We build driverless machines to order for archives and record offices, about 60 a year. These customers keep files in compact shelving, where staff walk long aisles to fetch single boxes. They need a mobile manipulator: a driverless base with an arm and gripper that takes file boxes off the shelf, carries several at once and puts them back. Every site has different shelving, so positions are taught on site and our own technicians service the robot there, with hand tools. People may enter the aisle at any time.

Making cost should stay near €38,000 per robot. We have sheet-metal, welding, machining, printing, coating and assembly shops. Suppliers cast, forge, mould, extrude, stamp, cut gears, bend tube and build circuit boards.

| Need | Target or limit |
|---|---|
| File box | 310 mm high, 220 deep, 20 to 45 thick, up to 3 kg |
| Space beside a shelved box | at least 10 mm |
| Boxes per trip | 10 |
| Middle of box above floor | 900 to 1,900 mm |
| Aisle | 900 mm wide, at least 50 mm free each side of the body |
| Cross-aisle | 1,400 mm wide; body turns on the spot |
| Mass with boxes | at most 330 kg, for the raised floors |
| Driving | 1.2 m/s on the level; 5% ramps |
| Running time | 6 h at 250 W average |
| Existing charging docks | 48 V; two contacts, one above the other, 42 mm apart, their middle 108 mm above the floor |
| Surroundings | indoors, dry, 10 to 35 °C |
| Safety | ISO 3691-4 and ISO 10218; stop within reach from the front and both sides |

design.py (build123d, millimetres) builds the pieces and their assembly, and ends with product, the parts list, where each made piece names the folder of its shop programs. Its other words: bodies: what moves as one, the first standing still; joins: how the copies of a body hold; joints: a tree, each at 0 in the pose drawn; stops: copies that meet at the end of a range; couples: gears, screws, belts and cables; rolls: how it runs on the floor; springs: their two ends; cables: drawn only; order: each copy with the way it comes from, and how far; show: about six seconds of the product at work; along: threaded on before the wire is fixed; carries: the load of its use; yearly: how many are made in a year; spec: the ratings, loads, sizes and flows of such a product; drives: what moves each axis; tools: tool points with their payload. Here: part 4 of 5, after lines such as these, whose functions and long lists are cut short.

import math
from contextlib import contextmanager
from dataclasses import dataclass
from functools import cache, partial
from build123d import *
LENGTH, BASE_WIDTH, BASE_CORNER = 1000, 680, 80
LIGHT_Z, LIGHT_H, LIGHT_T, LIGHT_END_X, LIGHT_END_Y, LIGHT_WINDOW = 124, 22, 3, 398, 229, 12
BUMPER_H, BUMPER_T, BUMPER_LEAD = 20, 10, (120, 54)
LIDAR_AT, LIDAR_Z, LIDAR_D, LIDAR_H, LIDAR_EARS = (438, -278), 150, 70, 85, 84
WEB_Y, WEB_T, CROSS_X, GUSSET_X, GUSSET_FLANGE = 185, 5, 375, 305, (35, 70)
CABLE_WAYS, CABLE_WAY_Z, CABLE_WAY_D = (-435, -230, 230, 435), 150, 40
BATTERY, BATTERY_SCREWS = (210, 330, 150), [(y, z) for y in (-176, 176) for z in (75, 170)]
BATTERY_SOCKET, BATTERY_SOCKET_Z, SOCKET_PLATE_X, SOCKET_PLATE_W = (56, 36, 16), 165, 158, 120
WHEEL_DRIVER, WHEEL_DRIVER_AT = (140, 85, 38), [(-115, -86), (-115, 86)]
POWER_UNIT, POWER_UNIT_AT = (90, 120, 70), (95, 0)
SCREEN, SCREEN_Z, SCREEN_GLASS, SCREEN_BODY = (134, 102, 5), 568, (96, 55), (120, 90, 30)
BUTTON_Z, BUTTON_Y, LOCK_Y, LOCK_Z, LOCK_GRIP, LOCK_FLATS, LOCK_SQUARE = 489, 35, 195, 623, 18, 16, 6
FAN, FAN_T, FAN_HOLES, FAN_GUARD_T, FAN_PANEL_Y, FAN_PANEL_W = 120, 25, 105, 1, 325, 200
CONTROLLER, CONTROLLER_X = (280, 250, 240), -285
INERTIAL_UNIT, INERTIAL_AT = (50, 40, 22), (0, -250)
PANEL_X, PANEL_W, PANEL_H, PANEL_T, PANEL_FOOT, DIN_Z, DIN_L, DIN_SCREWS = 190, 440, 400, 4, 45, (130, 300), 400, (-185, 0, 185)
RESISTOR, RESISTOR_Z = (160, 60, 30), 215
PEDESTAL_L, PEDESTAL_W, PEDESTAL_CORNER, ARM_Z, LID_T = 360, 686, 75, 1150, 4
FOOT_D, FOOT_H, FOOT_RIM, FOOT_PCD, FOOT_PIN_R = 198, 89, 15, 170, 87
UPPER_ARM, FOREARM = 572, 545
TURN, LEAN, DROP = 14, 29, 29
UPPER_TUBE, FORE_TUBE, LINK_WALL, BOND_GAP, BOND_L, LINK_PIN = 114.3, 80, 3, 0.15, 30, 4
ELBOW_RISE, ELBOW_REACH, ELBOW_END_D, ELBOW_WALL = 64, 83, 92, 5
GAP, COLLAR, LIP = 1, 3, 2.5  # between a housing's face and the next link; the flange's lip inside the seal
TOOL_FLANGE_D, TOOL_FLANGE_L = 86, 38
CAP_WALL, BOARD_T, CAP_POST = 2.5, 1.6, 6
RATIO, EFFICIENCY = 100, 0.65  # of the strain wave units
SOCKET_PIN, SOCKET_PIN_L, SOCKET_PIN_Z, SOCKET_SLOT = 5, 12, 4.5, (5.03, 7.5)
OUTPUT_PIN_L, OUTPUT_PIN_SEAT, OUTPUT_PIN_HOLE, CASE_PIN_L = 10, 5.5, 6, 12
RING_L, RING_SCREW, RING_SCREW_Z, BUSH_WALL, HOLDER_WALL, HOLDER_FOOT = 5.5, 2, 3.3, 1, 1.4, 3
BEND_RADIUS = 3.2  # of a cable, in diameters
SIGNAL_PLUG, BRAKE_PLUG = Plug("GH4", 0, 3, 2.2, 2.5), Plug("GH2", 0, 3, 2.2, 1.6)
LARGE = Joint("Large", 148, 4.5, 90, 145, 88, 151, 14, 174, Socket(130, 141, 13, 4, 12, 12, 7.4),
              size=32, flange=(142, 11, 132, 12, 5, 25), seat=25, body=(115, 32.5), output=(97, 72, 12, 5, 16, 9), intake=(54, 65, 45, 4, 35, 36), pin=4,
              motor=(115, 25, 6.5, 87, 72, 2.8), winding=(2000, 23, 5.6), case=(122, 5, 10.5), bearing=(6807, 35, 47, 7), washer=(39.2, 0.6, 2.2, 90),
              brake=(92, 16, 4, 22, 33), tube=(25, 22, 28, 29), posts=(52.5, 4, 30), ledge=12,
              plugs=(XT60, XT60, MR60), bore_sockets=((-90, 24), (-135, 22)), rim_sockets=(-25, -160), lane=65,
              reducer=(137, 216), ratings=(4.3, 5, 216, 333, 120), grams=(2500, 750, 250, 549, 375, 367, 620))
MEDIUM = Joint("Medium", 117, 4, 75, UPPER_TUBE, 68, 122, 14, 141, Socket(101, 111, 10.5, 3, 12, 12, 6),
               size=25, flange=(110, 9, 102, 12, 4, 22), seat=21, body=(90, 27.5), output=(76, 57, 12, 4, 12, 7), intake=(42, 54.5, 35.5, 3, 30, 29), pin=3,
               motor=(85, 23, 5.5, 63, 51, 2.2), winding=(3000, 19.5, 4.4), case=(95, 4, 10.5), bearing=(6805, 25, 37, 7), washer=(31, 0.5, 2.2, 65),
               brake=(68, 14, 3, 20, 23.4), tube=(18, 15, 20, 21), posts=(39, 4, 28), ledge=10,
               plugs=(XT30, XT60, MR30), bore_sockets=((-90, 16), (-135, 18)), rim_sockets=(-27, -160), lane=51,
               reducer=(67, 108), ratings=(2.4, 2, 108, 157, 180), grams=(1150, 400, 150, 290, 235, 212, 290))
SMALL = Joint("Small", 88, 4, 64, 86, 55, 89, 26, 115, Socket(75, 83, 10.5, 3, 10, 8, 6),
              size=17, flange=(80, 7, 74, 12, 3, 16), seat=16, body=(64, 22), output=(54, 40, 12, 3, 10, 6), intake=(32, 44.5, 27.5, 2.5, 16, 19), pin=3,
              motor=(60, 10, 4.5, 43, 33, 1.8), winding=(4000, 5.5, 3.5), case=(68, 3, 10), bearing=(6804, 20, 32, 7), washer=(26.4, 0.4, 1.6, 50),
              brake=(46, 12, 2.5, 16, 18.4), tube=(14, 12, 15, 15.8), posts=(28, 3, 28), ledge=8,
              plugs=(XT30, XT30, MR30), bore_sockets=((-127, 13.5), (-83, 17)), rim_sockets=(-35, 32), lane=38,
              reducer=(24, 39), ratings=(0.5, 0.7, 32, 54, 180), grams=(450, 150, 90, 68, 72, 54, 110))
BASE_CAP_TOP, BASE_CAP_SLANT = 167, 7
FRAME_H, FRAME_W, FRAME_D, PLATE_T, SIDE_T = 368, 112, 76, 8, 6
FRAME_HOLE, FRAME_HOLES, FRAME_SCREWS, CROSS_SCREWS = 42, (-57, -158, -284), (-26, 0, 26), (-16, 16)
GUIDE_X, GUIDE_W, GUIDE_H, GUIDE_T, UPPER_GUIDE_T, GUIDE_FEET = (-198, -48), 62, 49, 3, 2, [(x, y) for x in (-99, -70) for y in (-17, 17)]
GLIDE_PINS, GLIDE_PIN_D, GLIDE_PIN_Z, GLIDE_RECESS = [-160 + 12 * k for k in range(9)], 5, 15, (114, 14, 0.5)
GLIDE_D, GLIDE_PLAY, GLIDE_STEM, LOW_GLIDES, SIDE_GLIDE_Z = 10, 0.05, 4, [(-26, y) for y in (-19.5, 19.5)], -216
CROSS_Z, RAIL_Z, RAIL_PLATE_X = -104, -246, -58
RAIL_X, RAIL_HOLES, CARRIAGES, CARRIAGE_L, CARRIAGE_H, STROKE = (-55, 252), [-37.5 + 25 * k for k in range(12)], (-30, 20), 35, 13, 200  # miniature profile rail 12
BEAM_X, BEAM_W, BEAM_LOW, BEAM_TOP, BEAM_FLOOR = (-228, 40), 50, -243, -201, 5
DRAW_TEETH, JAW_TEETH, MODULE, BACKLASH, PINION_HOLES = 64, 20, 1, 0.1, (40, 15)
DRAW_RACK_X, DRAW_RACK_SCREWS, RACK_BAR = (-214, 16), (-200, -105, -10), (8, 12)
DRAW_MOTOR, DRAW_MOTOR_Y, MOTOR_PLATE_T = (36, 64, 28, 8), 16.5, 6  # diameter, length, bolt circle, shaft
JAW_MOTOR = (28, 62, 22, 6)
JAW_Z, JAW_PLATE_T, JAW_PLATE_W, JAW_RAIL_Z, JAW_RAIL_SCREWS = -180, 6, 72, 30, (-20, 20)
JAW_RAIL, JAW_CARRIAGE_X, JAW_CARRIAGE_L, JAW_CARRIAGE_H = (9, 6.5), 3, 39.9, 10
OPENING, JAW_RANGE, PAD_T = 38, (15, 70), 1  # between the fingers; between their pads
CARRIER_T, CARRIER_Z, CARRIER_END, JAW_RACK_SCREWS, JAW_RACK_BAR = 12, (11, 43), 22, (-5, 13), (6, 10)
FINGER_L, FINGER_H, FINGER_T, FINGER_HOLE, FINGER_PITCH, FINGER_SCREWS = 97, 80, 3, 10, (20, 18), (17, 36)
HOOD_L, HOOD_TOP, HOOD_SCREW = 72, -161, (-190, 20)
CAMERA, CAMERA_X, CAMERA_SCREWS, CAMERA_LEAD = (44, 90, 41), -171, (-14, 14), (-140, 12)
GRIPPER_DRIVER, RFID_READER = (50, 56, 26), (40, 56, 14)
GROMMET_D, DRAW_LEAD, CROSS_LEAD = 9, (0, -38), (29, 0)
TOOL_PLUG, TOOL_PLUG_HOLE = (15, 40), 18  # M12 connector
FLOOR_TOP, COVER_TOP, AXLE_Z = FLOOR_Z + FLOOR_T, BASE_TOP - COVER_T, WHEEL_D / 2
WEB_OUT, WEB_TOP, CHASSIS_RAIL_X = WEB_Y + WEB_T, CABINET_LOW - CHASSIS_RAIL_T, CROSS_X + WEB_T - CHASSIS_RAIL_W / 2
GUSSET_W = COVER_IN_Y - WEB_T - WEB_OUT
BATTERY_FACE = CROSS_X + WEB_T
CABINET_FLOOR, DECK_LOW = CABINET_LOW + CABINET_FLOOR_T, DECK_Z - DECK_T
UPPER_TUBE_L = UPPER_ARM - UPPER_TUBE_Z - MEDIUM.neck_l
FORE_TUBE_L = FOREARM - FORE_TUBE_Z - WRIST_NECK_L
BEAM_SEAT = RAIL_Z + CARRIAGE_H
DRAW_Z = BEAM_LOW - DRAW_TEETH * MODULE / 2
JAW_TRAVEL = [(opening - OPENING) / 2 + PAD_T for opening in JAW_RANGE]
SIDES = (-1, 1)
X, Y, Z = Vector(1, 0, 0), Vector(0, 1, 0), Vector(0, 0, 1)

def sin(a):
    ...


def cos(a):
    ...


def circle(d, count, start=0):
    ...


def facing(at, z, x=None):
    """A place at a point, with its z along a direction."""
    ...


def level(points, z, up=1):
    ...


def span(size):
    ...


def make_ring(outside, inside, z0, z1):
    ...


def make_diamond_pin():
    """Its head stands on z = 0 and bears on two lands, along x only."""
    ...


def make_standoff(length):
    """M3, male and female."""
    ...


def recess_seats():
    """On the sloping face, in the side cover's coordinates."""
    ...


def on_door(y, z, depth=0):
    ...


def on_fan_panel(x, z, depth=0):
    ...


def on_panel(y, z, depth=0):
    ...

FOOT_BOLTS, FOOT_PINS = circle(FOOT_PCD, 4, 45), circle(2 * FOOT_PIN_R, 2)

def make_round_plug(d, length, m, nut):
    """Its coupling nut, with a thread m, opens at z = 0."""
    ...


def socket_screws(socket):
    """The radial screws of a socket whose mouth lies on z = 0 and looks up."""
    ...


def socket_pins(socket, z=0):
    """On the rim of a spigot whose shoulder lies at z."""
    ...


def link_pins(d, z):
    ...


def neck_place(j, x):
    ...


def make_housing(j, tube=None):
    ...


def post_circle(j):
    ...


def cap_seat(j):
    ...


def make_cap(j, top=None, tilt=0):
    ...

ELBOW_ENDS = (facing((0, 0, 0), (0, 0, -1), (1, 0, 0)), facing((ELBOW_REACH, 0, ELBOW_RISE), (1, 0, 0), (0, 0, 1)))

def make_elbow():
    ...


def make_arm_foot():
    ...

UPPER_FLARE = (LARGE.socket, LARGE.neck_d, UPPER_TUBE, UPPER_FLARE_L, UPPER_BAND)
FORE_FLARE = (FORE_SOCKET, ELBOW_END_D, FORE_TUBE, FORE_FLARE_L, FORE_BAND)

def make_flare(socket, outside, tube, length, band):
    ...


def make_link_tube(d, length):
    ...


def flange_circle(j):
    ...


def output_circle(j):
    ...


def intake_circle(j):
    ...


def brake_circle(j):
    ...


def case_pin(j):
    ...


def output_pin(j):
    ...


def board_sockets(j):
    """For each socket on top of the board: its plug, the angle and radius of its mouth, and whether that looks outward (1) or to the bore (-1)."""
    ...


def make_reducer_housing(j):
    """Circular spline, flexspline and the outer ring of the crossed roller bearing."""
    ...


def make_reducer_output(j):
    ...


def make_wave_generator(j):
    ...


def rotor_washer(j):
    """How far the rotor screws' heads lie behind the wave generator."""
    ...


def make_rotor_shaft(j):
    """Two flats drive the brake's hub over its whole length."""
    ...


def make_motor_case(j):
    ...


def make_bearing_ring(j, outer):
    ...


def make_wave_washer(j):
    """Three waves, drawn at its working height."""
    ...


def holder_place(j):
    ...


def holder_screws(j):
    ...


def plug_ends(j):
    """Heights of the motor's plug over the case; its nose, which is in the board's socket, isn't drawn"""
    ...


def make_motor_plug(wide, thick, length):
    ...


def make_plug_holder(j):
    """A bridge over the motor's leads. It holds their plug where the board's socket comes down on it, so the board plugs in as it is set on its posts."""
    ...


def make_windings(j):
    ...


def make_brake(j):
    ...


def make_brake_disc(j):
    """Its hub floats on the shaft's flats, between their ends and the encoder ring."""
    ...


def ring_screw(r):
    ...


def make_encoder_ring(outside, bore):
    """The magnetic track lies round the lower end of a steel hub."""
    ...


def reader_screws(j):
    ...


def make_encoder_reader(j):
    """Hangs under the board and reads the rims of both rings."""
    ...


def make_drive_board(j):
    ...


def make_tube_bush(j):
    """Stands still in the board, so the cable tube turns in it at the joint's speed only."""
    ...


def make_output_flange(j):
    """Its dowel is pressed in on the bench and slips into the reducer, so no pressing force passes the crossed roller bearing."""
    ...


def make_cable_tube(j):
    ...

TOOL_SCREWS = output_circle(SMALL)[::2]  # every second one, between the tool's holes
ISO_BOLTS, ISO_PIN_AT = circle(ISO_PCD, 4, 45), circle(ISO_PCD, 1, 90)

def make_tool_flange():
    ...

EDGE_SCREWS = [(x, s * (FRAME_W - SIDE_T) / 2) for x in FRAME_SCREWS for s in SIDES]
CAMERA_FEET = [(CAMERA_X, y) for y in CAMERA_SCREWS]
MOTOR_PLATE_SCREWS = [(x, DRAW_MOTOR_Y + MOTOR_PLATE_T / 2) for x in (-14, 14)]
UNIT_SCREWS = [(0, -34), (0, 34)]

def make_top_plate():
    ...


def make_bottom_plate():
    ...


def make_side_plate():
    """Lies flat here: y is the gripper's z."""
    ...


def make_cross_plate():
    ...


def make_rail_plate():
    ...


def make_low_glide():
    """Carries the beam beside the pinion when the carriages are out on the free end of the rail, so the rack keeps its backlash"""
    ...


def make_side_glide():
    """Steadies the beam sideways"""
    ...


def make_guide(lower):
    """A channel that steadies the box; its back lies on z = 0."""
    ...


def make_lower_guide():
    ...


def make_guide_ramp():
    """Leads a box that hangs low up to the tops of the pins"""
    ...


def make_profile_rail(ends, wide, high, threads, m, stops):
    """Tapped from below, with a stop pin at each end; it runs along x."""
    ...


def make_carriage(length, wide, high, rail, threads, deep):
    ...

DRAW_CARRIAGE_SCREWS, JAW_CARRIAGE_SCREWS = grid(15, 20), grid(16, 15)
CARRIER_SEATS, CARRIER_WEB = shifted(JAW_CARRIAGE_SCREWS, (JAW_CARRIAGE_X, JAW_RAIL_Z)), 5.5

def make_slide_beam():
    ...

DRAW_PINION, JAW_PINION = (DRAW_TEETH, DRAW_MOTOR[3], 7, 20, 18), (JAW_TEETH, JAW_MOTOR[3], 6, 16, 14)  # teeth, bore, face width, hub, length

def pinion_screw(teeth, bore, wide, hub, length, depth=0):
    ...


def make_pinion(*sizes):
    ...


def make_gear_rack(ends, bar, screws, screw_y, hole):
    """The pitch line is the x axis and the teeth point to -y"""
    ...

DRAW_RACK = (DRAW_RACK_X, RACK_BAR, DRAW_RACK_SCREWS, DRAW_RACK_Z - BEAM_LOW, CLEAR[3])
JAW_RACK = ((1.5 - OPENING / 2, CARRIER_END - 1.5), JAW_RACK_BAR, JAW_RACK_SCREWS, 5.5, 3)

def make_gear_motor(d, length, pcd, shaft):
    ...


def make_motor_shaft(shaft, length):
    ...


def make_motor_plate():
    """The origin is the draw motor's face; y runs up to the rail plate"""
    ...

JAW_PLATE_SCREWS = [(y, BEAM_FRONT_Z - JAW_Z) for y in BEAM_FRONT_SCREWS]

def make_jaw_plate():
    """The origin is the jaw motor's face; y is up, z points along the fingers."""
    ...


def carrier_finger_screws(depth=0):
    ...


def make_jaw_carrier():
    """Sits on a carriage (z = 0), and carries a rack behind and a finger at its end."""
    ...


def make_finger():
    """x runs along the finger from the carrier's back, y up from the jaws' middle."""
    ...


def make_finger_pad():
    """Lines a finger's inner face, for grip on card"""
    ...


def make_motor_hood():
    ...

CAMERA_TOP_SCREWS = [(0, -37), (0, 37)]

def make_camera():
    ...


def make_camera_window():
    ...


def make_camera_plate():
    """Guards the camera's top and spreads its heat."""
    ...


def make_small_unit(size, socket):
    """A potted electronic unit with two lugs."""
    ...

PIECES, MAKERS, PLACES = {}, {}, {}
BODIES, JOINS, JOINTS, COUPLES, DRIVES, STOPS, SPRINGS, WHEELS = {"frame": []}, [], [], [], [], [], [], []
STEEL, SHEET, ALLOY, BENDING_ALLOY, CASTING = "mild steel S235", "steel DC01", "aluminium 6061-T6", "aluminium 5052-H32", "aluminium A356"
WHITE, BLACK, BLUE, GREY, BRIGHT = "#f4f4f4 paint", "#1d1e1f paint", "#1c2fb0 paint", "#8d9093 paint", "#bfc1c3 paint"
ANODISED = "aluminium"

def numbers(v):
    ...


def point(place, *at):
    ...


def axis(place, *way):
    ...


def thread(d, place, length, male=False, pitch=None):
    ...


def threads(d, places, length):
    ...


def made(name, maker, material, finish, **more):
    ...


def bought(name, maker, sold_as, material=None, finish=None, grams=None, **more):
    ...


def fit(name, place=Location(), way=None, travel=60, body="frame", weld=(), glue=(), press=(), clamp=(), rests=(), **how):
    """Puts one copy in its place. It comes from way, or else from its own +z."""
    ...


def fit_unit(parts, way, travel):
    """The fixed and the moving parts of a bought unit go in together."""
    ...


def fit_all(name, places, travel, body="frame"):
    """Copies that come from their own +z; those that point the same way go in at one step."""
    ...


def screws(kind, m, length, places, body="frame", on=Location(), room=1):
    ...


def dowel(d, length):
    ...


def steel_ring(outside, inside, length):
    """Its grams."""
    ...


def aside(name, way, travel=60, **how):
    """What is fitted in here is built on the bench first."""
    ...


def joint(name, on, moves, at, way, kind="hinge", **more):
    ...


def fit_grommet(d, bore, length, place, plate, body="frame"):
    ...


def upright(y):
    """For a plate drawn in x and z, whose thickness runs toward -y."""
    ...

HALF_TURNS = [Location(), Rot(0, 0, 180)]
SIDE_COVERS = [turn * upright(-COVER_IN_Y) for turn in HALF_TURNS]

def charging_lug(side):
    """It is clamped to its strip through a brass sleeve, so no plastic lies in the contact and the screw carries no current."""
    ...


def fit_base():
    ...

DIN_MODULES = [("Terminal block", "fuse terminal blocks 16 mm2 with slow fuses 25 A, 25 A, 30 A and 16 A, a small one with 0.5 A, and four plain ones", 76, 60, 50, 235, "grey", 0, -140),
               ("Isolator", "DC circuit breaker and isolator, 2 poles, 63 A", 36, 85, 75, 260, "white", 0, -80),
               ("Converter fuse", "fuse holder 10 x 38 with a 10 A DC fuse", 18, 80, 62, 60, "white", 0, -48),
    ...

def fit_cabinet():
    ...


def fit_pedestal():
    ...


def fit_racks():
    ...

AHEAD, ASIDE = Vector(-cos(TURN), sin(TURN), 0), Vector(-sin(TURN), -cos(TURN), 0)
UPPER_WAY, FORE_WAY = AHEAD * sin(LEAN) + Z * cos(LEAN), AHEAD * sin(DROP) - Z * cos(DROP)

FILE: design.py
SHOULDER = Vector(0, 0, ARM_Z + FOOT_H + LARGE.offset)
UPPER_ROOT = SHOULDER + ASIDE * (LARGE.neck_l + LARGE.offset)
ELBOW = UPPER_ROOT + UPPER_WAY * UPPER_ARM
WRIST_1 = ELBOW - ASIDE * (MEDIUM.offset + ELBOW_RISE) + FORE_WAY * FOREARM
WRIST_2 = WRIST_1 + ASIDE * (SMALL.neck_l + SMALL.offset)
WRIST_3 = WRIST_2 + AHEAD * (SMALL.neck_l + SMALL.offset)
AXES = [(LARGE, SHOULDER, Z, ASIDE, X), (LARGE, UPPER_ROOT, ASIDE, UPPER_WAY, Z), (MEDIUM, ELBOW, ASIDE, -UPPER_WAY, FORE_WAY),
        (SMALL, WRIST_1, -ASIDE, -FORE_WAY, -AHEAD), (SMALL, WRIST_2, -AHEAD, -ASIDE, Z), (SMALL, WRIST_3, Z, -AHEAD, X)]
HOUSINGS = [facing(centre - way * j.neck_z, way, neck) for j, centre, way, neck, _ in AXES]
OUTPUTS = [facing(centre - way * j.neck_z, way, mark) for j, centre, way, _, mark in AXES]
LINKS = ["frame", "shoulder", "upper arm", "forearm", "wrist 1", "wrist 2", "gripper"]

HOUSING_LINK, OUTPUT_LINK = [LINKS[k] for k in (1, 2, 2, 3, 4, 5)], [LINKS[k] for k in (0, 1, 3, 4, 5, 6)]
BEND = 180 - LEAN - DROP
# Each axis' own travel; the controller keeps the arm off the body.
RANGES = [(TURN - 360, TURN + 360), (-360 - LEAN, 360 - LEAN), (-160 - BEND, 160 - BEND), (-360, 360), (-360, 360), (-360, 360)]
ELBOW_PLACE = OUTPUTS[2] * Pos(0, 0, -GAP - COLLAR) * ELBOW_ENDS[0].inverse()
GRIPPER = OUTPUTS[5] * Pos(0, 0, -TOOL_FLANGE_L)


def fit_socket_pins(socket, shoulder, body, spigot):
    for place in socket_pins(socket):
        fit(dowel(SOCKET_PIN, SOCKET_PIN_L), shoulder * place * Pos(0, 0, -socket.pin_seat), travel=14, body=body, press=spigot)


def fit_encoder_ring(name, j, bore, seat, screw_l, place, body):
    """Its set screw bears at the radius seat; with that loose, it draws off."""
    wall = (j.ring_d - bore) / 2
    fit(bought(name, partial(make_encoder_ring, j.ring_d, bore), f"magnetic encoder ring {j.ring_d} on a hub with a set screw, bore {round(bore)}", "magnetised ferrite on steel", "black plastic",
               steel_ring(j.ring_d, bore, RING_L), threads=[thread(RING_SCREW, ring_screw(j.ring_d / 2), wall)]), place, travel=30, body=body)
    screws("Set", RING_SCREW, screw_l, [ring_screw(seat + screw_l)], body, place, wall - screw_l + 2)


def fit_joint(k, housing, housing_maker):
    """Builds the drive of axis k + 1, slides its housing over it and closes it."""
    j, at, out, link, rotor = AXES[k][0], HOUSINGS[k], OUTPUTS[k], HOUSING_LINK[k], f"rotor {k + 1}"
    inward, far, size, grams = axis(at), OUTPUT_LINK[k], j.name, j.grams
    open_side = at * Rot(0, 0, 2 * j.spoke - 15)  # clear of the posts and the brake's screws, where the housing's rim is low
    reducer = f"strain wave reducer, short hollow unit {j.size} with crossed roller bearing and a {j.flange[0]} flange, {RATIO} to 1, {j.reducer[0]} N m at 2000 rpm, {j.reducer[1]} N m mean load, {j.ratings[3]} N m peak, bore {j.intake[5]}"
    motor = f"frameless torque motor {j.motor[0]} x {j.motor[1]}, 48 V, {j.ratings[0]} N m, wound for {j.winding[0]} rpm at {j.winding[1]} A"
    brake = f"spring-applied brake {j.ratings[1]} N m, 48 V 10 W, hollow, bore {j.bearing[1]} with two flats"
    number, bore, outside, wide = j.bearing
    bearing = f"thin section ball bearing {number}, {bore} x {outside} x {wide}"
    case, disc, wave = fit_unit([
        (bought(f"{size} reducer housing", partial(make_reducer_housing, j), reducer, "alloy steel", "grey steel", grams[0]), at, link),
        (bought(f"{size} reducer output", partial(make_reducer_output, j), reducer, "bearing steel", "bright steel", grams[1], threads=threads(j.output[3], level(output_circle(j), 0, -1), 2 * j.output[3])), out, far),
        (bought(f"{size} wave generator", partial(make_wave_generator, j), reducer, "alloy steel", "bright steel", grams[2], threads=threads(j.intake[3], level(intake_circle(j), j.intake[1]), 6)), open_side, rotor)], inward, 60)
    shaft = fit(made(f"{size} rotor shaft", partial(make_rotor_shaft, j), "aluminium 7075-T6", ANODISED), open_side, body=rotor)
    screws("Cap", j.intake[3], j.intake[4], level(intake_circle(j), j.intake[1] + rotor_washer(j)), rotor, open_side)
    magnets = fit(bought(f"{size} motor rotor", partial(make_ring, j.motor[3] - 1.2, j.motor[4], j.stack_z, j.stack_end), motor + ": rotor", "steel ring with neodymium magnets", "nickel", grams[5]), at, travel=90, body=rotor, glue=shaft)
    inner, _ = fit_unit([(bought(f"{size} bearing inner ring", partial(make_bearing_ring, j, False), bearing, "bearing steel", "bright steel"), at * Pos(0, 0, j.wall_z), rotor),
                         (bought(f"{size} bearing outer ring", partial(make_bearing_ring, j, True), bearing, "bearing steel", "bright steel"), at * Pos(0, 0, j.wall_z), link)], inward, 50)
    sold_as = f"wave spring washer {outside - 0.4} x {j.washer[0]} x {j.washer[1]}, {j.washer[3]} N"
    fit(bought(f"{size} wave washer", partial(make_wave_washer, j), sold_as, "spring steel", "blackened steel", steel_ring(outside - 0.4, *j.washer[:2]), flexible=True), at * Pos(0, 0, j.wall_z + wide), travel=40, body=link)
    with aside(f"stator {k + 1}", inward, 130):
        cup = fit(made(f"{size} motor case", partial(make_motor_case, j), ALLOY, ANODISED), at, body=link)
        fit(dowel(j.pin, CASE_PIN_L), at * level(case_pin(j), (j.seat + j.ledge_z + CASE_PIN_L) / 2, -1)[0], travel=14, body=link, press=cup)
        stack, _ = fit_unit([(bought(f"{size} stator", partial(make_ring, j.motor[0], j.motor[3] + 3, j.stack_z, j.stack_end), motor + ": stator", "laminated silicon steel", "steel", grams[3]), at, link),
                             (bought(f"{size} windings", partial(make_windings, j), motor + ": stator", "copper, potted", "copper", grams[4]), at, link)], -inward, 90)
        holder = fit(made(f"{size} plug holder", partial(make_plug_holder, j), "PA12", "white plastic"), at * holder_place(j), travel=10, body=link)
        screws("Cap", 3, 8, level(holder_screws(j), HOLDER_FOOT), link, at * holder_place(j))
        plug, plug_w, plug_t, _, _, plug_l = j.plugs[2]
        fit(bought(f"Motor plug {plug}", partial(make_motor_plug, plug_w, plug_t, plug_l), f"keyed three-pole plug {plug}, female", "PA6 with brass contacts", "yellow plastic", round(plug_w * plug_t / 30, 1)),
            at * holder_place(j) * Pos(0, 0, plug_ends(j)[0]), travel=12, body=link, glue=holder)
    JOINS.extend([[stack, cup, "glue"], [inner, shaft, "press"]])
    posts = [bought(f"Standoff M3x{length}", partial(make_standoff, length), f"male-female hexagon standoff M3 x {length} + 6", "brass", "nickel", length / 4.5,
                    threads=[thread(3, Location(), 6, True), thread(3, Pos(0, 0, length), min(length - 1, 7))]) for length in (j.posts[2], CAP_POST)]
    fit_all(posts[0], [at * Pos(x, y, j.back) * Rot(0, 0, math.degrees(math.atan2(y, x))) for x, y in post_circle(j)], 10, link)
    fit_unit([(bought(f"{size} brake", partial(make_brake, j), brake, "steel", "zinc steel", 0.85 * grams[6]), at, link),
              (bought(f"{size} brake disc", partial(make_brake_disc, j), brake, "steel hub, disc with linings", "blackened steel", 0.15 * grams[6]), open_side, rotor)], inward, 40)
    screws("Cap", j.brake[2], j.brake[3], level(brake_circle(j), j.back + j.brake[1]), link, at)
    fit_encoder_ring(f"{size} motor encoder ring", j, bore + 0.04, j.brake[4] / 2 - 0.02, 4, open_side * Pos(0, 0, j.ring_z[0]), rotor)
    shell = fit(made(housing, housing_maker, CASTING, BLUE), at, travel=150, body=link)
    screws("Cap", j.flange[4], j.flange[5], level(flange_circle(j), j.seat - j.flange[1], -1), link, at)
    fit(bought(f"{size} dust seal", partial(make_ring, j.mouth, j.lip_d - 0.8, 0, LIP), f"dust seal {j.lip_d} x {j.mouth} x {LIP}, NBR on a steel ring", "rubber NBR", "black rubber", j.d / 8), at, -inward, 15, link, press=shell)
    with aside(f"output {k + 1}", -inward, 160):
        flange = fit(made("Tool flange", make_tool_flange, ALLOY, ANODISED) if k == 5 else made(f"{size} output flange", partial(make_output_flange, j), ALLOY, ANODISED), out, body=far)
        fit(dowel(j.pin, OUTPUT_PIN_L), out * level(output_pin(j), -OUTPUT_PIN_SEAT)[0], travel=12, body=far, press=flange)
        fit(made(f"{size} cable tube", partial(make_cable_tube, j), ALLOY, ANODISED), out, travel=20, body=far, press=flange)
        if k < 5:
            fit_socket_pins(j.socket, out * Pos(0, 0, -GAP - COLLAR), far, flange)
    screws("Cap", j.output[3], j.output[4], level(TOOL_SCREWS if k == 5 else output_circle(j), -j.output[5], -1), far, out)
    fit_encoder_ring(f"{size} output encoder ring", j, j.tube[0], j.tube[0] / 2 - 0.015, 6, open_side * Pos(0, 0, j.ring_z[1]), far)
    with aside(f"board {k + 1}", inward):
        board = fit(made(f"{size} drive board", partial(make_drive_board, j), "FR4", "green"), at * Pos(0, 0, j.board_z), body=link)
        sold_as = f"flanged plain bush {j.tube[0]} x {j.tube[0] + 2 * BUSH_WALL} for a {BOARD_T} mm panel, plastic"
        fit(bought(f"{size} tube bush", partial(make_tube_bush, j), sold_as, "PA6 with PTFE", "dark grey plastic", j.tube[0] / 50), at * Pos(0, 0, j.board_z), -inward, 10, link, glue=board)
        sold_as = f"twin read head for magnetic encoder rings {j.ring_d}, absolute 19 bit, with a turn counter that needs no supply, 3.3 V, SPI"
        fit(bought(f"{size} encoder reader", partial(make_encoder_reader, j), sold_as, "potted electronics", "black plastic", 4, threads=threads(2, level(reader_screws(j), j.board_z), 5.5)), at, -inward, 20, link)
        screws("Cap", 2, 6, level(reader_screws(j), j.board_z + BOARD_T), link, at)
    fit_all(posts[1], [at * p for p in level(post_circle(j), j.board_z + BOARD_T)], 10, link)
    fit(made("Base cap", partial(make_cap, j, BASE_CAP_TOP, BASE_CAP_SLANT), "PA12", WHITE) if k == 0 else made(f"{size} cap", partial(make_cap, j), "PA12", WHITE), at, travel=70, body=link)
    screws("Button", 3, 6, level(post_circle(j), cap_seat(j) + 2), link, at)
    name = f"J{k + 1}"
    joint(name, LINKS[k], LINKS[k + 1], at.position, (Z, ASIDE, ASIDE, ASIDE, AHEAD, Z)[k], range=list(RANGES[k]))
    joint(rotor, link, rotor, at.position, inward)
    COUPLES.append({"follows": rotor, "drive": name, "ratio": RATIO * (1, 1, -1, 1, 1, -1)[k], "between": [wave, disc], "unit": True})
    DRIVES.append({"joint": name, "by": [stack, magnets], "rated": j.ratings[2], "peak": j.ratings[3], "speed": j.ratings[4], "brake": True})
    return shell


def close_socket(socket, mouth, body, band, outside, colour, wide=None):
    """Drives the radial screws, and stretches the band over them. The band is 3% under size, and is drawn as it sits"""
    screws("Countersunk", socket.screw, socket.screw_l, socket_screws(socket), body, mouth, 25)
    wide = wide or socket.width
    fit(bought(band, partial(make_ring, outside, socket.seat - 0.6, 0, wide), f"flat elastic ring {round(0.97 * socket.seat)} x {wide}", "rubber NBR", colour + " rubber", round(outside * wide / 140)), mouth * Pos(0, 0, -socket.width), body=body, in_place="opened")


def fit_link(k, name, sizes, length, mouth, band):
    """A flare, a tube and the next joint, bonded and pinned."""
    socket, outside, d, flare_l, band_w = sizes
    body, way, start = HOUSING_LINK[k], axis(mouth), mouth * Pos(0, 0, flare_l)
    with aside(name.lower(), way):
        shell = fit_joint(k, "Elbow housing" if k == 2 else "Forearm housing", partial(make_housing, AXES[k][0], d))
        tube = fit(made(f"{name} tube", partial(make_link_tube, d, length), ALLOY, WHITE), start, -way, body=body, glue=shell)
        flare = fit(made(f"{name} flare", partial(make_flare, *sizes), ALLOY, WHITE), mouth, -way, body=body, glue=tube)
        for place in link_pins(d, BOND_L / 2) + link_pins(d, length - BOND_L / 2):
            fit(dowel(LINK_PIN, 8), start * place * Pos(0, 0, -8.1), travel=12, body=body, press=tube)
        fit_socket_pins(socket, mouth, body, flare)
    close_socket(socket, mouth, body, band, outside, "#66686a", band_w)


def fit_arm():
    fit(made("Arm foot", make_arm_foot, ALLOY, ANODISED), Pos(0, 0, ARM_Z))
    screws("Cap", 8, 30, level(FOOT_BOLTS, ARM_Z + FOOT_RIM - 1))
    necks = [at * neck_place(j, j.neck_l) for at, (j, *_) in zip(HOUSINGS, AXES)]
    with aside("base joint", Z):
        fit_joint(0, "Large housing", partial(make_housing, LARGE))
    close_socket(LARGE.socket, Pos(0, 0, ARM_Z + FOOT_H), "frame", "Foot band", LARGE.d - 2, "#b4b6b8")
    with aside("shoulder joint", ASIDE):
        fit_joint(1, "Large housing", partial(make_housing, LARGE))
    close_socket(LARGE.socket, necks[0], "shoulder", "Shoulder band", LARGE.neck_d, "#1c2fb0")
    fit_link(2, "Upper arm", UPPER_FLARE, UPPER_TUBE_L, necks[1], "Upper arm band")
    fit(made("Elbow", make_elbow, CASTING, BLUE), ELBOW_PLACE, -ASIDE, body="forearm")
    close_socket(MEDIUM.socket, ELBOW_PLACE * ELBOW_ENDS[0], "forearm", "Elbow band", MEDIUM.d, "#1c2fb0")
    fit_link(3, "Forearm", FORE_FLARE, FORE_TUBE_L, ELBOW_PLACE * ELBOW_ENDS[1], "Forearm band")
    for k, way in ((4, ASIDE), (5, AHEAD)):
        with aside(f"wrist joint {k - 2}", way, 30):
            fit_joint(k, "Wrist housing", partial(make_housing, SMALL))
        close_socket(SMALL.socket, necks[k], HOUSING_LINK[k], "Wrist band", SMALL.neck_d, "#1c2fb0")


JAWS = GRIPPER * facing((BEAM_X[0], 0, JAW_Z), -X, -Y)
DRAW = GRIPPER * facing((0, DRAW_MOTOR_Y, DRAW_Z), Y, -X)
TOOL_PLUG_Z = CROSS_Z + GRIPPER_DRIVER[2] + 2


def fit_gear_motor(name, sold_as, motor, sizes, place, plate, stand_off, body):
    """A gear motor on its plate, with its pinion so far from the motor's face."""
    turning, length = name.lower() + " pinion", stand_off + sizes[4] - 0.5
    parts = fit_unit([(bought(f"{name} motor", partial(make_gear_motor, *motor), sold_as, "steel", "dark grey paint", 7 * motor[0], threads=threads(3, level(circle(motor[2], 4, 45), 0), 6)), place, body),
                      (bought(f"{name} motor shaft", partial(make_motor_shaft, motor[3], length), sold_as, "alloy steel", "bright steel", motor[3]), place, turning)], -axis(place), 40)
    screws("Countersunk", 3, 10, level(circle(motor[2], 4, 45), plate), body, place)
    pinion = fit(made(f"{name} pinion", partial(make_pinion, *sizes), "steel C45", "blackened steel"), place * Pos(0, 0, stand_off), travel=25, body=turning)
    screws("Set", 4, int(sizes[3] / 2 - motor[3] / 2), [pinion_screw(*sizes, 0.5)], turning, place * Pos(0, 0, stand_off))
    return parts, pinion


def degrees(travel, teeth):
    return math.degrees(2 * travel / (teeth * MODULE))


def fit_jaws():
    fit(made("Jaw plate", make_jaw_plate, ALLOY, ANODISED), JAWS, body="slide")
    sold_as = f"profile rail and long carriage, miniature 9, {JAW_PLATE_W} long, tapped from below, with end stops"
    stops = [JAW_CARRIAGE_X - travel + way * JAW_CARRIAGE_L / 2 for travel, way in zip(JAW_TRAVEL[::-1], SIDES)]
    bought("Jaw rail", partial(make_profile_rail, span(JAW_PLATE_W), *JAW_RAIL, JAW_RAIL_SCREWS, 4, stops), sold_as, "stainless steel", "bright steel", 27,
           threads=threads(4, level([(x, 0) for x in JAW_RAIL_SCREWS], 0, -1), JAW_RAIL[1]))
    bought("Jaw carriage", partial(make_carriage, JAW_CARRIAGE_L, 20, JAW_CARRIAGE_H, JAW_RAIL, JAW_CARRIAGE_SCREWS, 3), sold_as, "stainless steel", "bright steel", 26, threads=threads(3, level(JAW_CARRIAGE_SCREWS, JAW_CARRIAGE_H), 3))
    sides = list(zip(("far jaw", "near jaw"), (JAWS * turn for turn in HALF_TURNS)))
    for jaw, side in sides:
        seat = side * Pos(0, JAW_RAIL_Z, JAW_PLATE_T)
        pair = fit_unit([("Jaw rail", seat, "slide"), ("Jaw carriage", seat * Pos(JAW_CARRIAGE_X, 0, 0), jaw)], -X, 20)
        screws("Countersunk", 4, 10, level([(x, JAW_RAIL_Z) for x in JAW_RAIL_SCREWS], 0, -1), "slide", side)
        joint(jaw, "slide", jaw, seat.position, axis(side, -1, 0, 0), "slide", range=JAW_TRAVEL)
        STOPS.extend({"joint": jaw, "at": end, "between": pair[::-1]} for end in JAW_TRAVEL)
    sold_as = "brushless planetary gear motor 28 mm, 24 V 1 A, 25 rpm, 1.6 N m, with encoder and brake"  # the box stays held when the drives are cut
    motor, pinion = fit_gear_motor("Jaw", sold_as, JAW_MOTOR, JAW_PINION, JAWS, JAW_PLATE_T, JAW_PLATE_T + JAW_CARRIAGE_H - JAW_RACK_BAR[0] - 0.3, "slide")
    for jaw, side in sides:
        place = side * Pos(0, 0, JAW_PLATE_T + JAW_CARRIAGE_H)
        rack_at = place * Pos(0, JAW_TEETH * MODULE / 2, -JAW_RACK_BAR[0])
        with aside(jaw, -X, 30):
            fit(made("Jaw carrier", make_jaw_carrier, ALLOY, ANODISED), place, body=jaw)
            rack = fit(made("Jaw rack", partial(make_gear_rack, *JAW_RACK), "steel C45", "blackened steel"), rack_at, X, 15, jaw)
            screws("Cap", 3, 10, level([(x, JAW_RACK[3]) for x in JAW_RACK_SCREWS], JAW_RACK_BAR[0] + 5), jaw, rack_at)
        screws("Cap", 3, 8, level(CARRIER_SEATS, CARRIER_WEB), jaw, place)
        COUPLES.append({"follows": jaw, "drive": "jaws", "ratio": 1 / degrees(1, JAW_TEETH), "between": [rack, pinion]})
    for jaw, side in sides:
        place = side * Pos(0, 0, JAW_PLATE_T + JAW_CARRIAGE_H)
        seat = place * facing((-OPENING / 2, 0, 0), -X, Z)
        with aside(f"{jaw} finger", axis(seat), 20):
            finger = fit(made("Finger", make_finger, "aluminium 7075-T6", ANODISED), seat, body=jaw)
            fit(made("Finger pad", make_finger_pad, "rubber NBR", "#bfc1c3 rubber"), seat * Pos(0, 0, -PAD_T), -axis(seat), 10, jaw, glue=finger)
        screws("Button", 3, 8, carrier_finger_screws(FINGER_T), jaw, place)
    joint("jaws", "slide", "jaw pinion", JAWS.position, axis(JAWS), range=[degrees(end, JAW_TEETH) for end in JAW_TRAVEL])
    DRIVES.append({"joint": "jaws", "by": motor, "rated": 1.6, "peak": 3, "speed": 150, "brake": True})


def fit_small_unit(name, size, sold_as, grams, place, socket=False):
    barrel = [thread(12, Pos(0, 0, size[2] + 10), 8, True, 1)] * socket
    fit(bought(name, partial(make_small_unit, size, socket), sold_as, "potted electronics", "#9a9c9e plastic", grams, threads=barrel), place, travel=20, body="gripper")
    screws("Cap", 3, 8, level(UNIT_SCREWS, 3), "gripper", place)


def fit_gripper():
    g, at = "gripper", GRIPPER
    with aside("upper guide", -Z, 15):
        top = fit(made("Top plate", make_top_plate, ALLOY, ANODISED), at, body=g)
        place = at * Pos(0, 0, -PLATE_T) * Rot(180, 0, 0)
        fit(made("Upper guide", partial(make_guide, False), BENDING_ALLOY, ANODISED), place, body=g)
        screws("Button", 4, 10, level(GUIDE_FEET, UPPER_GUIDE_T), g, place)
        camera, sold_as = at * Pos(CAMERA_X, 0, 0), "depth camera with on-board recognition, 24 V 4 W, CAN"
        tapping = threads(4, level([(0, y) for y in CAMERA_SCREWS], 0, -1), 7) + threads(3, level(CAMERA_TOP_SCREWS, CAMERA[2]), 6)
        parts = fit_unit([(bought("Camera", make_camera, sold_as, "aluminium", "#323232 paint", 220, threads=tapping), camera, g),
                          (bought("Camera window", make_camera_window, sold_as, "glass", "#606060 plastic", 4), camera, g)], Z, 20)
        JOINS.append([*parts, "glue"])
        screws("Button", 4, 16, level(CAMERA_FEET, UPPER_GUIDE_T), g, place)
        fit(made("Camera plate", make_camera_plate, ALLOY, ANODISED), camera * Pos(0, 0, CAMERA[2]), body=g)
        screws("Cap", 3, 8, level(CAMERA_TOP_SCREWS, CAMERA[2] + 3), g, camera)
        fit_grommet(GROMMET_D, 6, PLATE_T + UPPER_GUIDE_T, at * Pos(*CAMERA_LEAD), top, g)
        pin = bought("Diamond pin", make_diamond_pin, "diamond locating pin DIN 6321 C, head 6 g6 x 7, shank 4 n6 x 6, hardened", "alloy steel", "bright steel", 2)
        fit(pin, at * Pos(*ISO_PIN_AT[0]), travel=20, body=g, press=top)
    screws("Cap", 6, 16, level(ISO_BOLTS, -PLATE_T, -1), g, at)
    with aside("gripper", -Z, 15):
        plate = fit(made("Rail plate", make_rail_plate, ALLOY, ANODISED), at * Pos(0, 0, RAIL_Z), body=g)
        fit_grommet(GROMMET_D, 6, PLATE_T, at * Pos(*DRAW_LEAD, RAIL_Z), plate, g)
        for place in level(LOW_GLIDES, RAIL_Z):
            fit(made("Low glide", make_low_glide, "acetal (POM)", "white plastic"), at * place, travel=10, body=g, press=plate)
        sold_as, half = "profile rail and two carriages, miniature 12, 307 long, tapped from below, with end stops", CARRIAGE_L / 2
        bought("Draw rail", partial(make_profile_rail, RAIL_X, 12, 8, RAIL_HOLES, 4, (CARRIAGES[0] - half, CARRIAGES[1] + half + STROKE)), sold_as, "stainless steel", "bright steel", 200,
               threads=threads(4, level([(x, 0) for x in RAIL_HOLES], 0, -1), 8))
        bought("Draw carriage", partial(make_carriage, CARRIAGE_L, 27, CARRIAGE_H, (12, 8), DRAW_CARRIAGE_SCREWS, 3.5), sold_as, "stainless steel", "bright steel", 34, threads=threads(3, level(DRAW_CARRIAGE_SCREWS, CARRIAGE_H), 3.5))
        rail, *carriages = fit_unit([("Draw rail", at * Pos(0, 0, RAIL_Z), g), *(("Draw carriage", at * Pos(x, 0, RAIL_Z), "slide") for x in CARRIAGES)], Z, 20)
        screws("Countersunk", 4, 12, level([(x, 0) for x in RAIL_HOLES[:3]], RAIL_Z - PLATE_T, -1), g, at)
        with aside("draw drive", -Z, 40):
            fit(made("Motor plate", make_motor_plate, ALLOY, ANODISED), DRAW, body=g)
            motor, pinion = fit_gear_motor("Draw", "brushless planetary gear motor 36 mm, 24 V 1.5 A, 50 rpm, 1.6 N m, with encoder and brake", DRAW_MOTOR, DRAW_PINION, DRAW, MOTOR_PLATE_T, BEAM_W / 2 + 0.5 - DRAW_MOTOR_Y, g)
        screws("Countersunk", 3, 12, level(MOTOR_PLATE_SCREWS, RAIL_Z), g, at)
        with aside("slide", Z, 30):
            fit(made("Slide beam", make_slide_beam, ALLOY, ANODISED), at, body="slide")
            rack_at = at * Pos(0, 0, BEAM_LOW) * upright(BEAM_W / 2 + RACK_BAR[0])
            rack = fit(made("Draw rack", partial(make_gear_rack, *DRAW_RACK), "steel C45", "blackened steel"), rack_at, Y, 15, "slide")
            screws("Button", 3, 16, level([(x, DRAW_RACK[3]) for x in DRAW_RACK_SCREWS], 0, -1), "slide", rack_at)
            with aside("jaws", -X, 80):
                fit_jaws()
            screws("Countersunk", 4, 16, level(JAW_PLATE_SCREWS, JAW_PLATE_T), "slide", JAWS)
            fit(made("Motor hood", make_motor_hood, "PA12", BRIGHT), at, body="slide")
            screws("Cap", 3, 10, level([(HOOD_SCREW[0], s * HOOD_SCREW[1]) for s in SIDES], BEAM_TOP + 4), "slide", at)
        screws("Cap", 3, 8, level([(c + x, y) for c in CARRIAGES for x, y in DRAW_CARRIAGE_SCREWS], BEAM_SEAT + BEAM_FLOOR), "slide", at)
        for side in SIDES:
            place, glides = at * facing((0, side * (FRAME_W - SIDE_T) / 2, 0), Y * side, X * -side), [(x, SIDE_GLIDE_Z) for x in CROSS_SCREWS]
            with aside(f"{'near' if side < 0 else 'far'} side plate", axis(place), 40):
                fit(made("Side plate", make_side_plate, ALLOY, ANODISED), place, body=g)
                fit_all(made("Side glide", make_side_glide, "acetal (POM)", "white plastic"), [place * p for p in level(glides, -SIDE_T / 2, -1)], 10, g)
                screws("Countersunk", 4, 16, level(glides, SIDE_T / 2), g, place)
            screws("Countersunk", 4, 16, level([(x, RAIL_Z - PLATE_T / 2) for x in CROSS_SCREWS], SIDE_T / 2), g, place)
        with aside("cross plate", X, 90):
            plate = fit(made("Cross plate", make_cross_plate, ALLOY, ANODISED), at * Pos(0, 0, CROSS_Z), body=g)
            fit_grommet(GROMMET_D + 4, 10, PLATE_T, at * Pos(*CROSS_LEAD, CROSS_Z), plate, g)
            fit_small_unit("Gripper driver", GRIPPER_DRIVER, "two-axis brushless servo driver, 48 V in, 3 A, with a 24 V output, CAN, safe torque off, M12 socket", 70, at * Pos(0, 0, CROSS_Z), True)
            fit_small_unit("RFID reader", RFID_READER, "UHF RFID reader with antenna, 24 V 2 W, CAN", 45, at * Pos(-14, 0, CROSS_Z - PLATE_T) * Rot(180, 0, 0))
        screws("Countersunk", 4, 16, [facing((x, s * FRAME_W / 2, CROSS_Z - PLATE_T / 2), Y * s) for x in CROSS_SCREWS for s in SIDES], g, at)
        with aside("lower guide", -Z, 60):
            fit(made("Bottom plate", make_bottom_plate, ALLOY, ANODISED), at * Pos(0, 0, -FRAME_H), body=g)
            place = at * Pos(0, 0, PLATE_T - FRAME_H)
            guide = fit(made("Lower guide", make_lower_guide, BENDING_ALLOY, ANODISED), place, body=g)
            screws("Button", 4, 10, level(GUIDE_FEET, GUIDE_T), g, place)
            fit(made("Guide ramp", make_guide_ramp, "PA12", "#8d9093 plastic"), place, body=g, glue=guide)
            for x in GLIDE_PINS:
                fit(dowel(GLIDE_PIN_D, 60), place * facing((x, -30, GLIDE_PIN_Z), Y), travel=70, body=g, press=guide)
        screws("Button", 3, 16, level(EDGE_SCREWS, -FRAME_H, -1), g, at)
    screws("Button", 3, 16, level(EDGE_SCREWS, 0), g, at)
    sold_as = "circular connector M12, keyed, 2 x 12 A and 4 signal contacts: cable plug"
    fit(bought("Tool plug", partial(make_round_plug, *TOOL_PLUG, 12, 8), sold_as, "TPU with a brass nut", "#9a9c9e plastic", 14, threads=[thread(12, facing((0, 0, 0), -Z), 8, pitch=1)]),
        at * Pos(0, 0, TOOL_PLUG_Z), body=g, path=[[0, 0, 10], [70, 0, 0]])
    joint("draw", g, "draw pinion", DRAW.position, Y, range=[0, degrees(STROKE, DRAW_TEETH)])
    joint("slide", g, "slide", point(at, 0, 0, RAIL_Z), X, "slide", range=[0, STROKE])
    STOPS.extend({"joint": "slide", "at": end, "between": [carriage, rail]} for end, carriage in zip((0, STROKE), carriages))
    COUPLES.append({"follows": "slide", "drive": "draw", "ratio": 1 / degrees(1, DRAW_TEETH), "between": [rack, pinion]})
    DRIVES.append({"joint": "draw", "by": motor, "rated": 1.6, "peak": 3, "speed": 300, "brake": True})


def copies(name):
    piece = MAKERS[name]()
    return [place * piece for place in PLACES[name]]


fit_base()
fit_cabinet()
fit_pedestal()
fit_racks()
fit_arm()
fit_gripper()


# ---------------------------------------------------------------- cables
# 48 V, 40 Ah battery, on 16 mm2 cores: blind-mate socket, power unit (80 A fuse, main relay), 63 A isolator, two contactors in series, fuse terminals.
#   The power buttons switch the main relay. The controller closes the charging relay (15 A) by CAN; until then the strips are dead.
#   The precharge unit bridges both contactors through 10 ohm, and fills the drives' capacitors before they close.
#   The terminals feed both wheel drivers (25 A fuses; 12 A each, 36 A peak), the arm (30 A fuse), the braking resistor (16 A fuse) and the safe lines' relays (0.5 A fuse).
#   Each wheel driver runs its motor, brake and encoder by one hybrid cable.
# 24 V, 10 A, from the isolator by a 10 A fuse and a converter: safety controller, IO module, Ethernet switch; the lidars hang on the safety controller.
#   Its 21 inputs: three stop buttons, both lidars and the release button with two channels each, bumpers, reset and start buttons, three mirror contacts.
#   Its outputs: both contactors, the precharge relay, safe torque off and safe brake of each wheel driver; its two relays put 48 V on the arm's two safe lines.
#   A lidar or bumper brings a controlled stop, then torque off and brakes on, while all logic stays up. A stop button also opens the contactors.
#   While the release button is held, with contactors open and torque off, the precharge path feeds logic and brakes, and the brake chosen on the screen lifts.
#   The IO module drives the fans and light strips. The Ethernet switch links both lidars, the safety controller and the screen with the controller.
# 12 V, 10 A, from the same fuse by a converter: the controller, whose CAN lines reach wheel drivers, battery, power unit, inertial unit and arm.
# Arm: a harness of two PTFE cores and a signal cable (CAN, torque line, brake line) runs from the base plug from board to board, and twists in the hollow joints.
#   Up to the elbow it has 4 mm2 and XT60 plugs; behind a 15 A fuse on the elbow's board, 1.5 mm2 and XT30 plugs, which pass the tubes' bores.
#   The controller shares 30 A (1.4 kW; 60 A for a second) among the joints: shoulder and elbow together lift at rated torque and speed on 26 A.
#   Each board drives its own motor (27, 20 or 9 A peak) and brake (0.2 A), and reads its two encoders. Its gates are fed by the torque line only; its brake needs the brake line.
#   The gripper driver runs both gear motors with their encoders and brakes, and makes 24 V for the camera and the RFID reader.
CABLES = []
POWER, SIGNAL, DATA, LEAD, PLUS = "orange rubber", "grey rubber", "green rubber", "black rubber", "red rubber"


def via(*points, body="frame", on=Location()):
    return [(body, point(on, *p)) for p in points]


def cable(d, finish, way):
    """Runs straight from corner to corner, and round each on its bending radius."""
    ways = [(b - a).normalized() for (_, a), (_, b) in zip(way, way[1:])]
    marks = [(*way[0], ways[0])]
    for (body, p), u, v in zip(way[1:], ways, ways[1:]):
        back = BEND_RADIUS * d * math.tan(math.acos(min(1, u.dot(v))) / 2)
        marks += [(body, p - u * back, u), (body, p + v * back, v)] if back > 0.5 else [(body, p, v)]
    marks.append((*way[-1], ways[-1]))
    CABLES.append({"d": d, "finish": finish, "through": [[body, numbers(p), numbers(u)] for body, p, u in marks]})


def terminal(name, up, across=0, out=0.5, nth=0):
    """A point on the top or the underside of a module on the rails."""
    _, _, _, high, deep, _, _, rail, y = [module for module in DIN_MODULES if module[0] == name][nth]
    return tuple(point(on_panel(y + across, DIN_Z[rail] + up * high / 2, out * deep)))


def over(end, z):
    """Comes to a terminal from the height z."""
    return [(*end[:2], z), end]


def jumper(d, finish, a, b, z):
    cable(d, finish, via(*over(a, z)[::-1], *over(b, z)))


def from_slot(start, *rest):
    """From a module's underside back through the slot in the electrical plate."""
    return [*over(start, SLOT_Z)[::-1], *rest]


SLOT_Z, OVER_PLATE, BATTERY_BACK = CABINET_FLOOR + 45, CABINET_FLOOR + PANEL_H + 10, BATTERY_FACE - BATTERY[0]
DOCK_BACK, POWER_UNIT_TOP = SOCKET_PLATE_X - 10, FLOOR_TOP + POWER_UNIT[2]

CONTROLLER_TOP, CONTROLLER_BACK = CABINET_FLOOR + CONTROLLER[2], CONTROLLER_X + CONTROLLER[1] / 2


def wire_power():
    unit, top, driver_top = POWER_UNIT_AT[0], POWER_UNIT_TOP, FLOOR_TOP + WHEEL_DRIVER[2]
    for side, colour in ((-1, LEAD), (1, PLUS)):
        cable(8, colour, via((DOCK_BACK, side * 12, BATTERY_SOCKET_Z - 8), *over((unit + 25, side * 12, top), BATTERY_SOCKET_Z - 8)))
        lug = via((21.8, 0, 2.8), (42, 0, 2.8), (42, 0, 50), on=charging_lug(side))
        cable(5, colour, lug + via((-390, side * 44, 176), *over((unit + 25, side * 44, top), 176)))
        start = terminal("Isolator", -1, side * 8)
        cable(8, colour, via(*from_slot(start, (150, start[1], SLOT_Z), *over((unit - 15, side * 8 - 25, top), SLOT_Z))))
    jumper(8, PLUS, terminal("Isolator", 1, 8), terminal("Contactor", 1), 450)
    jumper(8, PLUS, terminal("Contactor", -1), terminal("Contactor", -1, nth=1), 296)
    jumper(8, PLUS, terminal("Contactor", 1, 0, 0.3, 1), terminal("Terminal block", 1, 20, 0.3), 468)
    jumper(8, LEAD, terminal("Isolator", 1, -8), terminal("Terminal block", 1, -5, 0.6), 450)
    jumper(3, PLUS, terminal("Contactor", 1, 16, 0.15), terminal("Precharge unit", 1, -8, 0.2), 478)
    jumper(3, PLUS, terminal("Contactor", 1, 16, 0.4, 1), terminal("Precharge unit", 1, 0, 0.55), 452)
    jumper(4, POWER, terminal("Isolator", 1, 4, 0.2), terminal("Converter fuse", 1, 0, 0.25), 430)
    jumper(4, POWER, terminal("Converter fuse", -1, 0, 0.25), terminal("Converter 24 V", -1, -10, 0.15), 292)
    jumper(4, POWER, terminal("Converter 24 V", 1, 12, 0.6), terminal("Converter 12 V", -1, 0, 0.5), 457)
    for side, (x, y), lane, across in zip(SIDES, WHEEL_DRIVER_AT, (10, 35), (25, 12)):
        start = terminal("Terminal block", -1, across, 0.5 + side * 0.15)
        cable(8, POWER, via(*from_slot(start, (start[0], lane + 40, SLOT_Z), (130, lane + 60, SLOT_Z), (-20, side * 100, SLOT_Z), *over((x + 20, y + side * 20, driver_top), SLOT_Z))))
        rocker = "left rocker" if side < 0 else "right rocker"
        cable(8, POWER, via((0, side * 30, AXLE_Z + 28), (0, side * 30, 165), body=rocker) + via(*over((x + 20, side * 30, driver_top), 165)))
    resistor = (PANEL_X - RESISTOR[2] / 2, -40, CABINET_FLOOR + RESISTOR_Z - RESISTOR[1] / 2)
    cable(6, POWER, via(*over(terminal("Terminal block", -1, -5), 297)[::-1], (220, -85, 297), (resistor[0], -85, 297), (resistor[0], -85, 360), *over(resistor, 395)))


def to_top_rail(d, finish, way, lane, name, across, out, z=0):
    """From the base up through the cabinet's floor and over the electrical plate."""
    cable(d, finish, via(*way, (*lane, way[-1][2]), (*lane, OVER_PLATE + z), *over(terminal(name, 1, across, out), OVER_PLATE + z)))


def from_corner(end, side, shift):
    """From a corner of the base to its middle: at the front through the long web and the portal, at the rear through a gusset and past the battery."""
    z, gusset = CABLE_WAY_Z + shift, side * (WEB_OUT + GUSSET_W / 2)
    if end < 0:
        return [(CABLE_WAYS[0], side * 215, z), (CABLE_WAYS[0], side * (80 + shift), z), (-60, side * (80 + shift), z)]
    return [(GUSSET_X + 40, gusset, z), (CABLE_WAYS[2], gusset, z), (CABLE_WAYS[2], side * (WEB_Y - 10), z), (BATTERY_BACK - 30, side * (WEB_Y - 10), z)]


def wire_base():
    for end in SIDES:
        x, y, side = end * LIDAR_AT[0], end * LIDAR_AT[1], -end
        for finish, shift, name, across in ((SIGNAL, 3, "Safety controller", 22), (DATA, 10, "Ethernet switch", 8)):
            z = LIDAR_Z + shift + 6
            lead = [(x - LIDAR_D / 2, y, z), (x - LIDAR_D / 2 - 12, y, z)] if end > 0 else [(x, y - LIDAR_D / 2, z)]
            to_top_rail(5, finish, lead + from_corner(end, side, shift), (50 + shift, side * 66), name, side * across, 0.3, 10)
        x, y, z = end * CABLE_WAYS[3], end * BUMPER_LEAD[0], CABLE_WAY_Z - 4
        rest = [(x, 225, z), *from_corner(end, end, -4)] if end > 0 else [(-60, y, z)]
        to_top_rail(3, LEAD, [(end * LENGTH / 2, y, BUMPER_LEAD[1]), (x, y, BUMPER_LEAD[1]), (x, y, z), *rest], (48, end * 18), "Safety controller", end * 8, 0.15)
        for hand in SIDES:
            corner = [end * (LENGTH / 2 - BASE_CORNER), hand * (BASE_WIDTH / 2 - BASE_CORNER)]
            led = (corner[0] + end * (BASE_CORNER - 1.8) * cos(45), corner[1] + hand * (BASE_CORNER - 1.8) * sin(45), LIGHT_Z)
            to_top_rail(3, LEAD, [led, (x, hand * 275, LIGHT_Z + 12), *from_corner(end, hand, -11)], (26 + end * 8, hand * 56), "IO module", hand * 10 + end * 4, 0.4 + end * 0.15)
    for side, cover in zip(SIDES, SIDE_COVERS):
        backs = [cover * seat * Pos(0, 0, -32) for seat in recess_seats()]
        for a, b in zip(backs, backs[1:]):
            cable(3, LEAD, via((3, 0, 0), (3, 0, -14), on=a) + via((-3, 0, -14), (-3, 0, 0), on=b))
        way = [tuple(point(backs[2], 3, 0, 0)), tuple(point(backs[2], 3, 0, -40)), (-side * CABLE_WAYS[2], side * (WEB_Y - 10), CABLE_WAY_Z), (-side * 100, side * (WEB_Y - 10), CABLE_WAY_Z)]
        to_top_rail(4, SIGNAL, way, (48, side * 32), "Safety controller", side * 22, 0.55, 4)
    for x, y in WHEEL_DRIVER_AT:
        cable(5, DATA, via(*over((x - 15, y - 20, FLOOR_TOP + WHEEL_DRIVER[2]), 305)[::-1], (CONTROLLER_BACK, y - 20, 305)))
        to_top_rail(4, SIGNAL, [(x - 15, y + 10, FLOOR_TOP + WHEEL_DRIVER[2]), (x - 15, y + 10, 205)], (12, y / 2), "Safety controller", math.copysign(36, y), 0.4, 6)  # safe torque off
    cable(4, DATA, via((DOCK_BACK, 0, BATTERY_SOCKET_Z + 10), (132, 0, BATTERY_SOCKET_Z + 10), (132, 0, 268), (CONTROLLER_BACK, 0, 268)))
    cable(4, DATA, via(*over((POWER_UNIT_AT[0] - 25, 14, POWER_UNIT_TOP), 268)[::-1], (CONTROLLER_BACK, 14, 268)))


def wire_cabinet():
    cable(4, DATA, via(*over((*INERTIAL_AT, CABINET_FLOOR + INERTIAL_UNIT[2]), 318)[::-1], (INERTIAL_AT[0], -128, 318), (CONTROLLER_BACK, -128, 318)))
    for k, (name, across) in enumerate((("Safety controller", 20), ("IO module", 0), ("Ethernet switch", 0))):
        end = terminal(name, -1, across, 0.62)
        cable(4, PLUS, via(*over(terminal("Converter 24 V", 1, -14 + 8 * k, 0.45 + 0.08 * k), 462 + 4 * k)[::-1], *over(end, 462 + 4 * k)))
    for nth in (0, 1):
        jumper(3, SIGNAL, terminal("Safety controller", -1, 28, 0.2 + 0.15 * nth), terminal("Contactor", 1, -18, 0.62, nth), 476 + 5 * nth)
    jumper(3, SIGNAL, terminal("Safety controller", -1, 36, 0.45), terminal("Precharge unit", 1, 8, 0.65), 472)
    jumper(3, SIGNAL, terminal("Safety controller", -1, -36, 0.3), terminal("Terminal block", 1, -20, 0.6), 450)  # the arm's two safe lines
    jumper(5, DATA, terminal("Safety controller", 1, 40, 0.62), terminal("Ethernet switch", 1, 18, 0.62), 625)
    for d, finish, name, y in ((7, PLUS, "Converter 12 V", 100), (5, DATA, "Ethernet switch", 60), (5, DATA, "IO module", -70)):
        cable(d, finish, via(*over(terminal(name, 1, 0, 0.15), OVER_PLATE + 4)[::-1], *over((CONTROLLER_BACK - 25, y, CONTROLLER_TOP), OVER_PLATE + 4)))
    for turn, across in zip(HALF_TURNS, (-18, 18)):
        start = point(turn * on_fan_panel(FAN / 2 - 20, FAN / 2, PANEL_T + FAN_T / 2))
        cable(3, LEAD, via(tuple(start), (start.X, start.Y, OVER_PLATE + 14), (start.X, start.Y * 0.4, OVER_PLATE + 14), *over(terminal("IO module", 1, across, 0.65), OVER_PLATE + 14)))
    screen, button = point(on_door(0, SCREEN_Z + 30, SCREEN_BODY[2])), point(on_door(0, BUTTON_Z, 32))
    cable(5, DATA, via(tuple(screen), (-430, 0, screen.Z), (-430, 0, OVER_PLATE + 12), *over(terminal("Ethernet switch", 1, -15, 0.5), OVER_PLATE + 12)))
    cable(4, SIGNAL, via(tuple(button), (-425, 0, BUTTON_Z), (-425, -30, OVER_PLATE - 60), (-425, -30, OVER_PLATE + 16), *over(terminal("Safety controller", 1, 0, 0.62), OVER_PLATE + 16)))
    for side in SIDES:
        y = side * BUTTON_Y
        cable(3, LEAD, via((button.X, y, BUTTON_Z), (-440, y, BUTTON_Z), (-440, y, CONTROLLER_TOP + 45), *over((POWER_UNIT_AT[0] - 35, y, POWER_UNIT_TOP), CONTROLLER_TOP + 45)))
    release = point(HALF_TURNS[1] * on_door(0, LOCK_Z, 32))
    cable(4, SIGNAL, via(tuple(release), (420, 0, LOCK_Z), *over(terminal("Safety controller", 1, -14, 0.66), LOCK_Z)))
    cable(5, DATA, via((CONTROLLER_BACK, -100, 330), (130, -100, 330), (130, -100, 276), (215, -100, 276), *over(terminal("Terminal block", -1, -22), 276)))


def strands(plug):
    """Minus, the signal cable and plus lie in a row: the diameter, the finish and the place in the row of each."""
    return [(plug.lead, LEAD, -plug.pitch / 2), (SIGNAL_PLUG.lead, DATA, 0), (plug.lead, PLUS, plug.pitch / 2)]


def from_socket(k, name, across):
    """The places on joint k's board that a lead starts from: the frame of its socket, the radius of the mouth, and the height."""
    j = AXES[k][0]
    plug, angle, mouth, _ = board_sockets(j)[name if name == "brake" else name + (" power" if across else " signal")]
    return partial(via, body=HOUSING_LINK[k], on=HOUSINGS[k] * Rot(0, 0, angle)), mouth, j.board_z + BOARD_T + plug.height


def down_the_bore(k, across):
    """From its socket on a joint's board into the cable tube."""
    on_board, mouth, z = from_socket(k, "bore", across)
    return on_board((mouth, across, z), (0, across, z))


def out_of_the_neck(k, across):
    """From its other socket, down beside the motor and out through the neck."""
    j, (on_board, mouth, z) = AXES[k][0], from_socket(k, "neck", across)
    return (on_board((mouth, across, z), (j.lane, across, z), *[(j.lane, 0, j.board_z - 10)] * (not across))
            + via((j.lane, across, j.neck_z), (j.neck_l + 10, across, j.neck_z), body=HOUSING_LINK[k], on=HOUSINGS[k]))
